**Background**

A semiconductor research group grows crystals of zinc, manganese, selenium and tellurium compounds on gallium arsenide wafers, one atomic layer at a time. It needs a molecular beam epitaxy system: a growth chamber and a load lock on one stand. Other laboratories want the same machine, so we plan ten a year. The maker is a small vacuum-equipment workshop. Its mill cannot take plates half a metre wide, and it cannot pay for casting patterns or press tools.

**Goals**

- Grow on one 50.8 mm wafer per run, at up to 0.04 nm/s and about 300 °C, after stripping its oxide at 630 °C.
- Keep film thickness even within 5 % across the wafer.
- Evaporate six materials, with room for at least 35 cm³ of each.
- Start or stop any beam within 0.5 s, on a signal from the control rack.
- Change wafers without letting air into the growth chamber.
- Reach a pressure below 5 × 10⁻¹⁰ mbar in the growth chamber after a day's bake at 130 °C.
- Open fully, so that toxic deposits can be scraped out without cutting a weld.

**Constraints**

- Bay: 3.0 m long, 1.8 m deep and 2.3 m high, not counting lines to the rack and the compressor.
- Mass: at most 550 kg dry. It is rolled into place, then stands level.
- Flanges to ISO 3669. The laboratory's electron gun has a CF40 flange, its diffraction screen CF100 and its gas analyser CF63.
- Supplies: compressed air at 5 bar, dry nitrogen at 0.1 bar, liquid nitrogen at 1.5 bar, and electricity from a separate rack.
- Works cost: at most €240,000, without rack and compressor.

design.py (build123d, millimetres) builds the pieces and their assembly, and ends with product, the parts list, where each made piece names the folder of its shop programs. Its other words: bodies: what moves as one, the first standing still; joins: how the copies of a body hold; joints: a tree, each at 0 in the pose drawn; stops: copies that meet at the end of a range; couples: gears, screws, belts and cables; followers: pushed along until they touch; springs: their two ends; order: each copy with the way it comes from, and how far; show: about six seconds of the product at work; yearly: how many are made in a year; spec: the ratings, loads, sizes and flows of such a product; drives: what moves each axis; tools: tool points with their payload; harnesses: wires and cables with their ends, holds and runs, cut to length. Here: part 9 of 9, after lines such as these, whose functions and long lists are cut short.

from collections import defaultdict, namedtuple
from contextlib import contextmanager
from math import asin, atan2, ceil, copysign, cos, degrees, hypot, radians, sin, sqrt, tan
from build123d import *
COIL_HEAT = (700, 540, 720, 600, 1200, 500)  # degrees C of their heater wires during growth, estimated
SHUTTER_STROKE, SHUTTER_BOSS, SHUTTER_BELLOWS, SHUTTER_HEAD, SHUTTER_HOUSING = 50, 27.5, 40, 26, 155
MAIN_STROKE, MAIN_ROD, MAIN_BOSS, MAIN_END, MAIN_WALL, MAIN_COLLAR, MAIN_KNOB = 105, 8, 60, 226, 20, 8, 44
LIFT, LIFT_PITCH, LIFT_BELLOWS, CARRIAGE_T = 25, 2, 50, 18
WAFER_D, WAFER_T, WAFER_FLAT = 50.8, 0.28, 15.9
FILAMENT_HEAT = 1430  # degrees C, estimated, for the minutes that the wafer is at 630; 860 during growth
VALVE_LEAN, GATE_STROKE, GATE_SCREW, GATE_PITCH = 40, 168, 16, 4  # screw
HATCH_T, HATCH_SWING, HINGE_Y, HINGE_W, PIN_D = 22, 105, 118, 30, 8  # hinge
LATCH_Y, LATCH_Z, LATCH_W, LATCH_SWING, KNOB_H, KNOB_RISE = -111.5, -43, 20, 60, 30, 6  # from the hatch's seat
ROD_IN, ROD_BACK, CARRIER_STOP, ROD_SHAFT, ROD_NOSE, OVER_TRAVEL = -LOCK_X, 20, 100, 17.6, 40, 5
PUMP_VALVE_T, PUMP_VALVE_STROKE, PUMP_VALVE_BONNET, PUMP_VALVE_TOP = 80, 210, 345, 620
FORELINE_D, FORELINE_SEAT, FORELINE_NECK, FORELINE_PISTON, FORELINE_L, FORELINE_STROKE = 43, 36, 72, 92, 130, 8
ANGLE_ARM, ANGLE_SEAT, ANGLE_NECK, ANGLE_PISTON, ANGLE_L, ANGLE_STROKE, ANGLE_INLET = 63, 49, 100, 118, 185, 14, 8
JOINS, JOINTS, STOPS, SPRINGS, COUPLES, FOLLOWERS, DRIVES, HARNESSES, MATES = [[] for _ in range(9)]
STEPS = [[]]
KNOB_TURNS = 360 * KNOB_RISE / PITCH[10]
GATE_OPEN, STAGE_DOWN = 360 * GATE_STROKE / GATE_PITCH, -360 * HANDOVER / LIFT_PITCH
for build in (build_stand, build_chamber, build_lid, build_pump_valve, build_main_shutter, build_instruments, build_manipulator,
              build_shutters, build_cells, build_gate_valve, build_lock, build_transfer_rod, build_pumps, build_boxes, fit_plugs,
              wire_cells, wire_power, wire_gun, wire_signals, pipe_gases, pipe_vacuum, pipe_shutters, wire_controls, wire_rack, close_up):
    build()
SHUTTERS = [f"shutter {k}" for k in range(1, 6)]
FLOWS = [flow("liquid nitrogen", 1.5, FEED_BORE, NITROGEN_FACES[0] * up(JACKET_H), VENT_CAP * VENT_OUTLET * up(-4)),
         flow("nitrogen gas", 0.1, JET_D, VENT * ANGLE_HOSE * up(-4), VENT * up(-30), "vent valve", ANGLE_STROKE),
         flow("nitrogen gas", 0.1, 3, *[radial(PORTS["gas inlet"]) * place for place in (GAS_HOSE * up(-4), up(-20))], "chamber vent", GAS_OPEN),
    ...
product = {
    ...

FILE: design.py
    # Supplies come from the rack, which stands apart with the isolator and a 30 mA RCD, to the connector panel at the stand's left end.
    # Each has its own fuse there, sized for the thinnest wire behind it:
    #   30 V DC, 2.5 mm2, 15 A: substrate heater 12 A at most, and six cell heaters of 10 A, each in series with the cut-out on its flange.
    #     One junction of each thermocouple goes to a PID loop and the other to a limiter, by contacts of the couple's own alloys.
    #   48 V, 2.5 mm2, 12 A: turbo 9 A, with RS-485.   230 V, 1 mm2, 4 A slow: diaphragm pump 1.5 A, with earth.
    #   0.5 mm2, 3.15 A: rotation motor 24 V 2 A from its servo drive; the gun's focus and deflection coils 12 V 2 A.
    #   24 V, 0.25 mm2, 2 A: gas analyser 1.3 A, with RS-232; ion gauge 0.7 A, which trips heaters and gun; shutter controller 0.3 A, with
    #     RS-485, whose board drives six solenoids, three of them through the switch box's toggles.
    #   24 V, 0.14 mm2 or more, 0.5 A: at 0.1 A each the pyrometer (4 to 20 mA), lock gauge, foreline gauge, position switches, encoder (5 V)
    #     and index, the hatch sensor, without which the turbo does not start, and the emergency stop's two channels to the relay that cuts
    #     heaters, gun, motor, pumps and shutter controller. The cryopump's diode has 10 uA, and shuts the pump gate over 20 K.
    #   Under the panel pass the gun's cable, 15 kV 0.1 mA with 2 A of filament, and the protective conductor to the earth bar.
    # Screens end on the plugs' shells, and so on the panel. Power, gun, signals and hoses keep their own lanes. Ties are ETFE.
    # Hoses: air 5 bar to the valve islands and, from the rack's valves, to the pump gate and three valves; dry nitrogen 0.1 bar to both
    # vents; the diaphragm pump's exhaust and the cryopump's relief to the building's extraction.
    # Liquid nitrogen ends at the lid's union and vent cap, helium at the cryopump's couplings; its compressor feeds the cold head 200 V 0.5 A.
    # Interlocks in the rack: the lock's vent valve gets air only while the gate's sensor reads shut and the turbo pump is off and under
    # half speed; the foreline valve shuts before that vent or the roughing valve opens; a horn sounds if the gate is off its open switch
    # while the rod is off its own.
    # The substrate's thermocouple is calibrated on a dummy block by the melting of indium, tin and lead (157, 232 and 327 C), and from
    # 450 C by the pyrometer.
    # Bake: in heating jackets, with foam, belt, motor, sensors, hoses, instrument heads and the rod's sleeve off. Grease in air is PFPE.
    "harnesses": HARNESSES,
    "order": STEPS[0],
    "show": [{"move": {"roughing valve": ANGLE_STROKE, "roughing fan": 360, "pump gate": PUMP_VALVE_STROKE}, "seconds": 0.3},
             {"move": {"roughing valve": 0}, "seconds": 0.2},
             {"move": {"latch knob": KNOB_TURNS, "vent valve": ANGLE_STROKE}, "seconds": 0.3},
             {"move": {"latch": LATCH_SWING}, "seconds": 0.3},
             {"move": {"hatch": HATCH_SWING}, "seconds": 0.6},
             {"move": {"hatch": 0}, "seconds": 0.5},
             {"move": {"latch": 0, "vent valve": 0}, "seconds": 0.2},
             {"move": {"latch knob": 0, "foreline valve": FORELINE_STROKE, "roughing fan": 720, "turbo": 720}, "seconds": 0.4},
             {"move": {"gate crank": GATE_OPEN, "lift wheel": STAGE_DOWN}, "seconds": 0.9},
             {"move": {"transfer": ROD_IN}, "seconds": 0.9},
             {"move": {"transfer": 0}, "seconds": 0.8},
             {"move": {"gate crank": 0, "lift wheel": 0}, "seconds": 0.7},
             {"move": {"main shutter": MAIN_STROKE, "screen flap": 90, "window flap 1": 90, "window flap 2": 90, "pyrometer flap": 90}, "seconds": 0.4},
             {"move": {"rotation": 180, **dict.fromkeys(SHUTTERS, SHUTTER_STROKE), "dopant shutter": 90}, "seconds": 0.5},
             {"move": {"rotation": 540, "main shutter": 0}, "seconds": 1, "steady": True},
             {"move": {"rotation": 720, **dict.fromkeys(SHUTTERS, 0), "dopant shutter": 0}, "seconds": 0.5}],
    "spec": {"grams": 460000, "mates": MATES, "vacuum": ["Shell-1", "Bottom head-1", "Lid head-1", "Lock valve arm-1", "Lock rod arm-1"],
             "mbar": 1.3e-10, "bake_c": 150, "wafer": WAFER_D, "range_c": [-196, 695], "rpm": 60, "volts": 230, "watts": 3000,
             "work": [{"drive": "lift wheel", "by": "hand", "out": "lift", "travel": LIFT, "newtons": 450},
                      {"drive": "gate crank", "by": "hand", "out": "gate", "travel": GATE_STROKE, "newtons": 1500}],
             "hot": {"Heater filament-1": FILAMENT_HEAT, **{f"Cell coil-{k}": c for k, c in enumerate(COIL_HEAT, 1)}},
             "loads": [{"in": "Shell-1", "bar": 1}, {"in": "Lock valve arm-1", "bar": 1}, {"in": "Shroud outer skin-1", "bar": 3},
                       {"joint": "gate crank", "newton_metres": 5}, {"joint": "lift wheel", "newton_metres": 3},
                       {"joint": "transfer", "newtons": 40}, {"joint": "main shutter", "newtons": 50}, {"joint": "latch knob", "newton_metres": 5}],
             "flows": FLOWS},
}
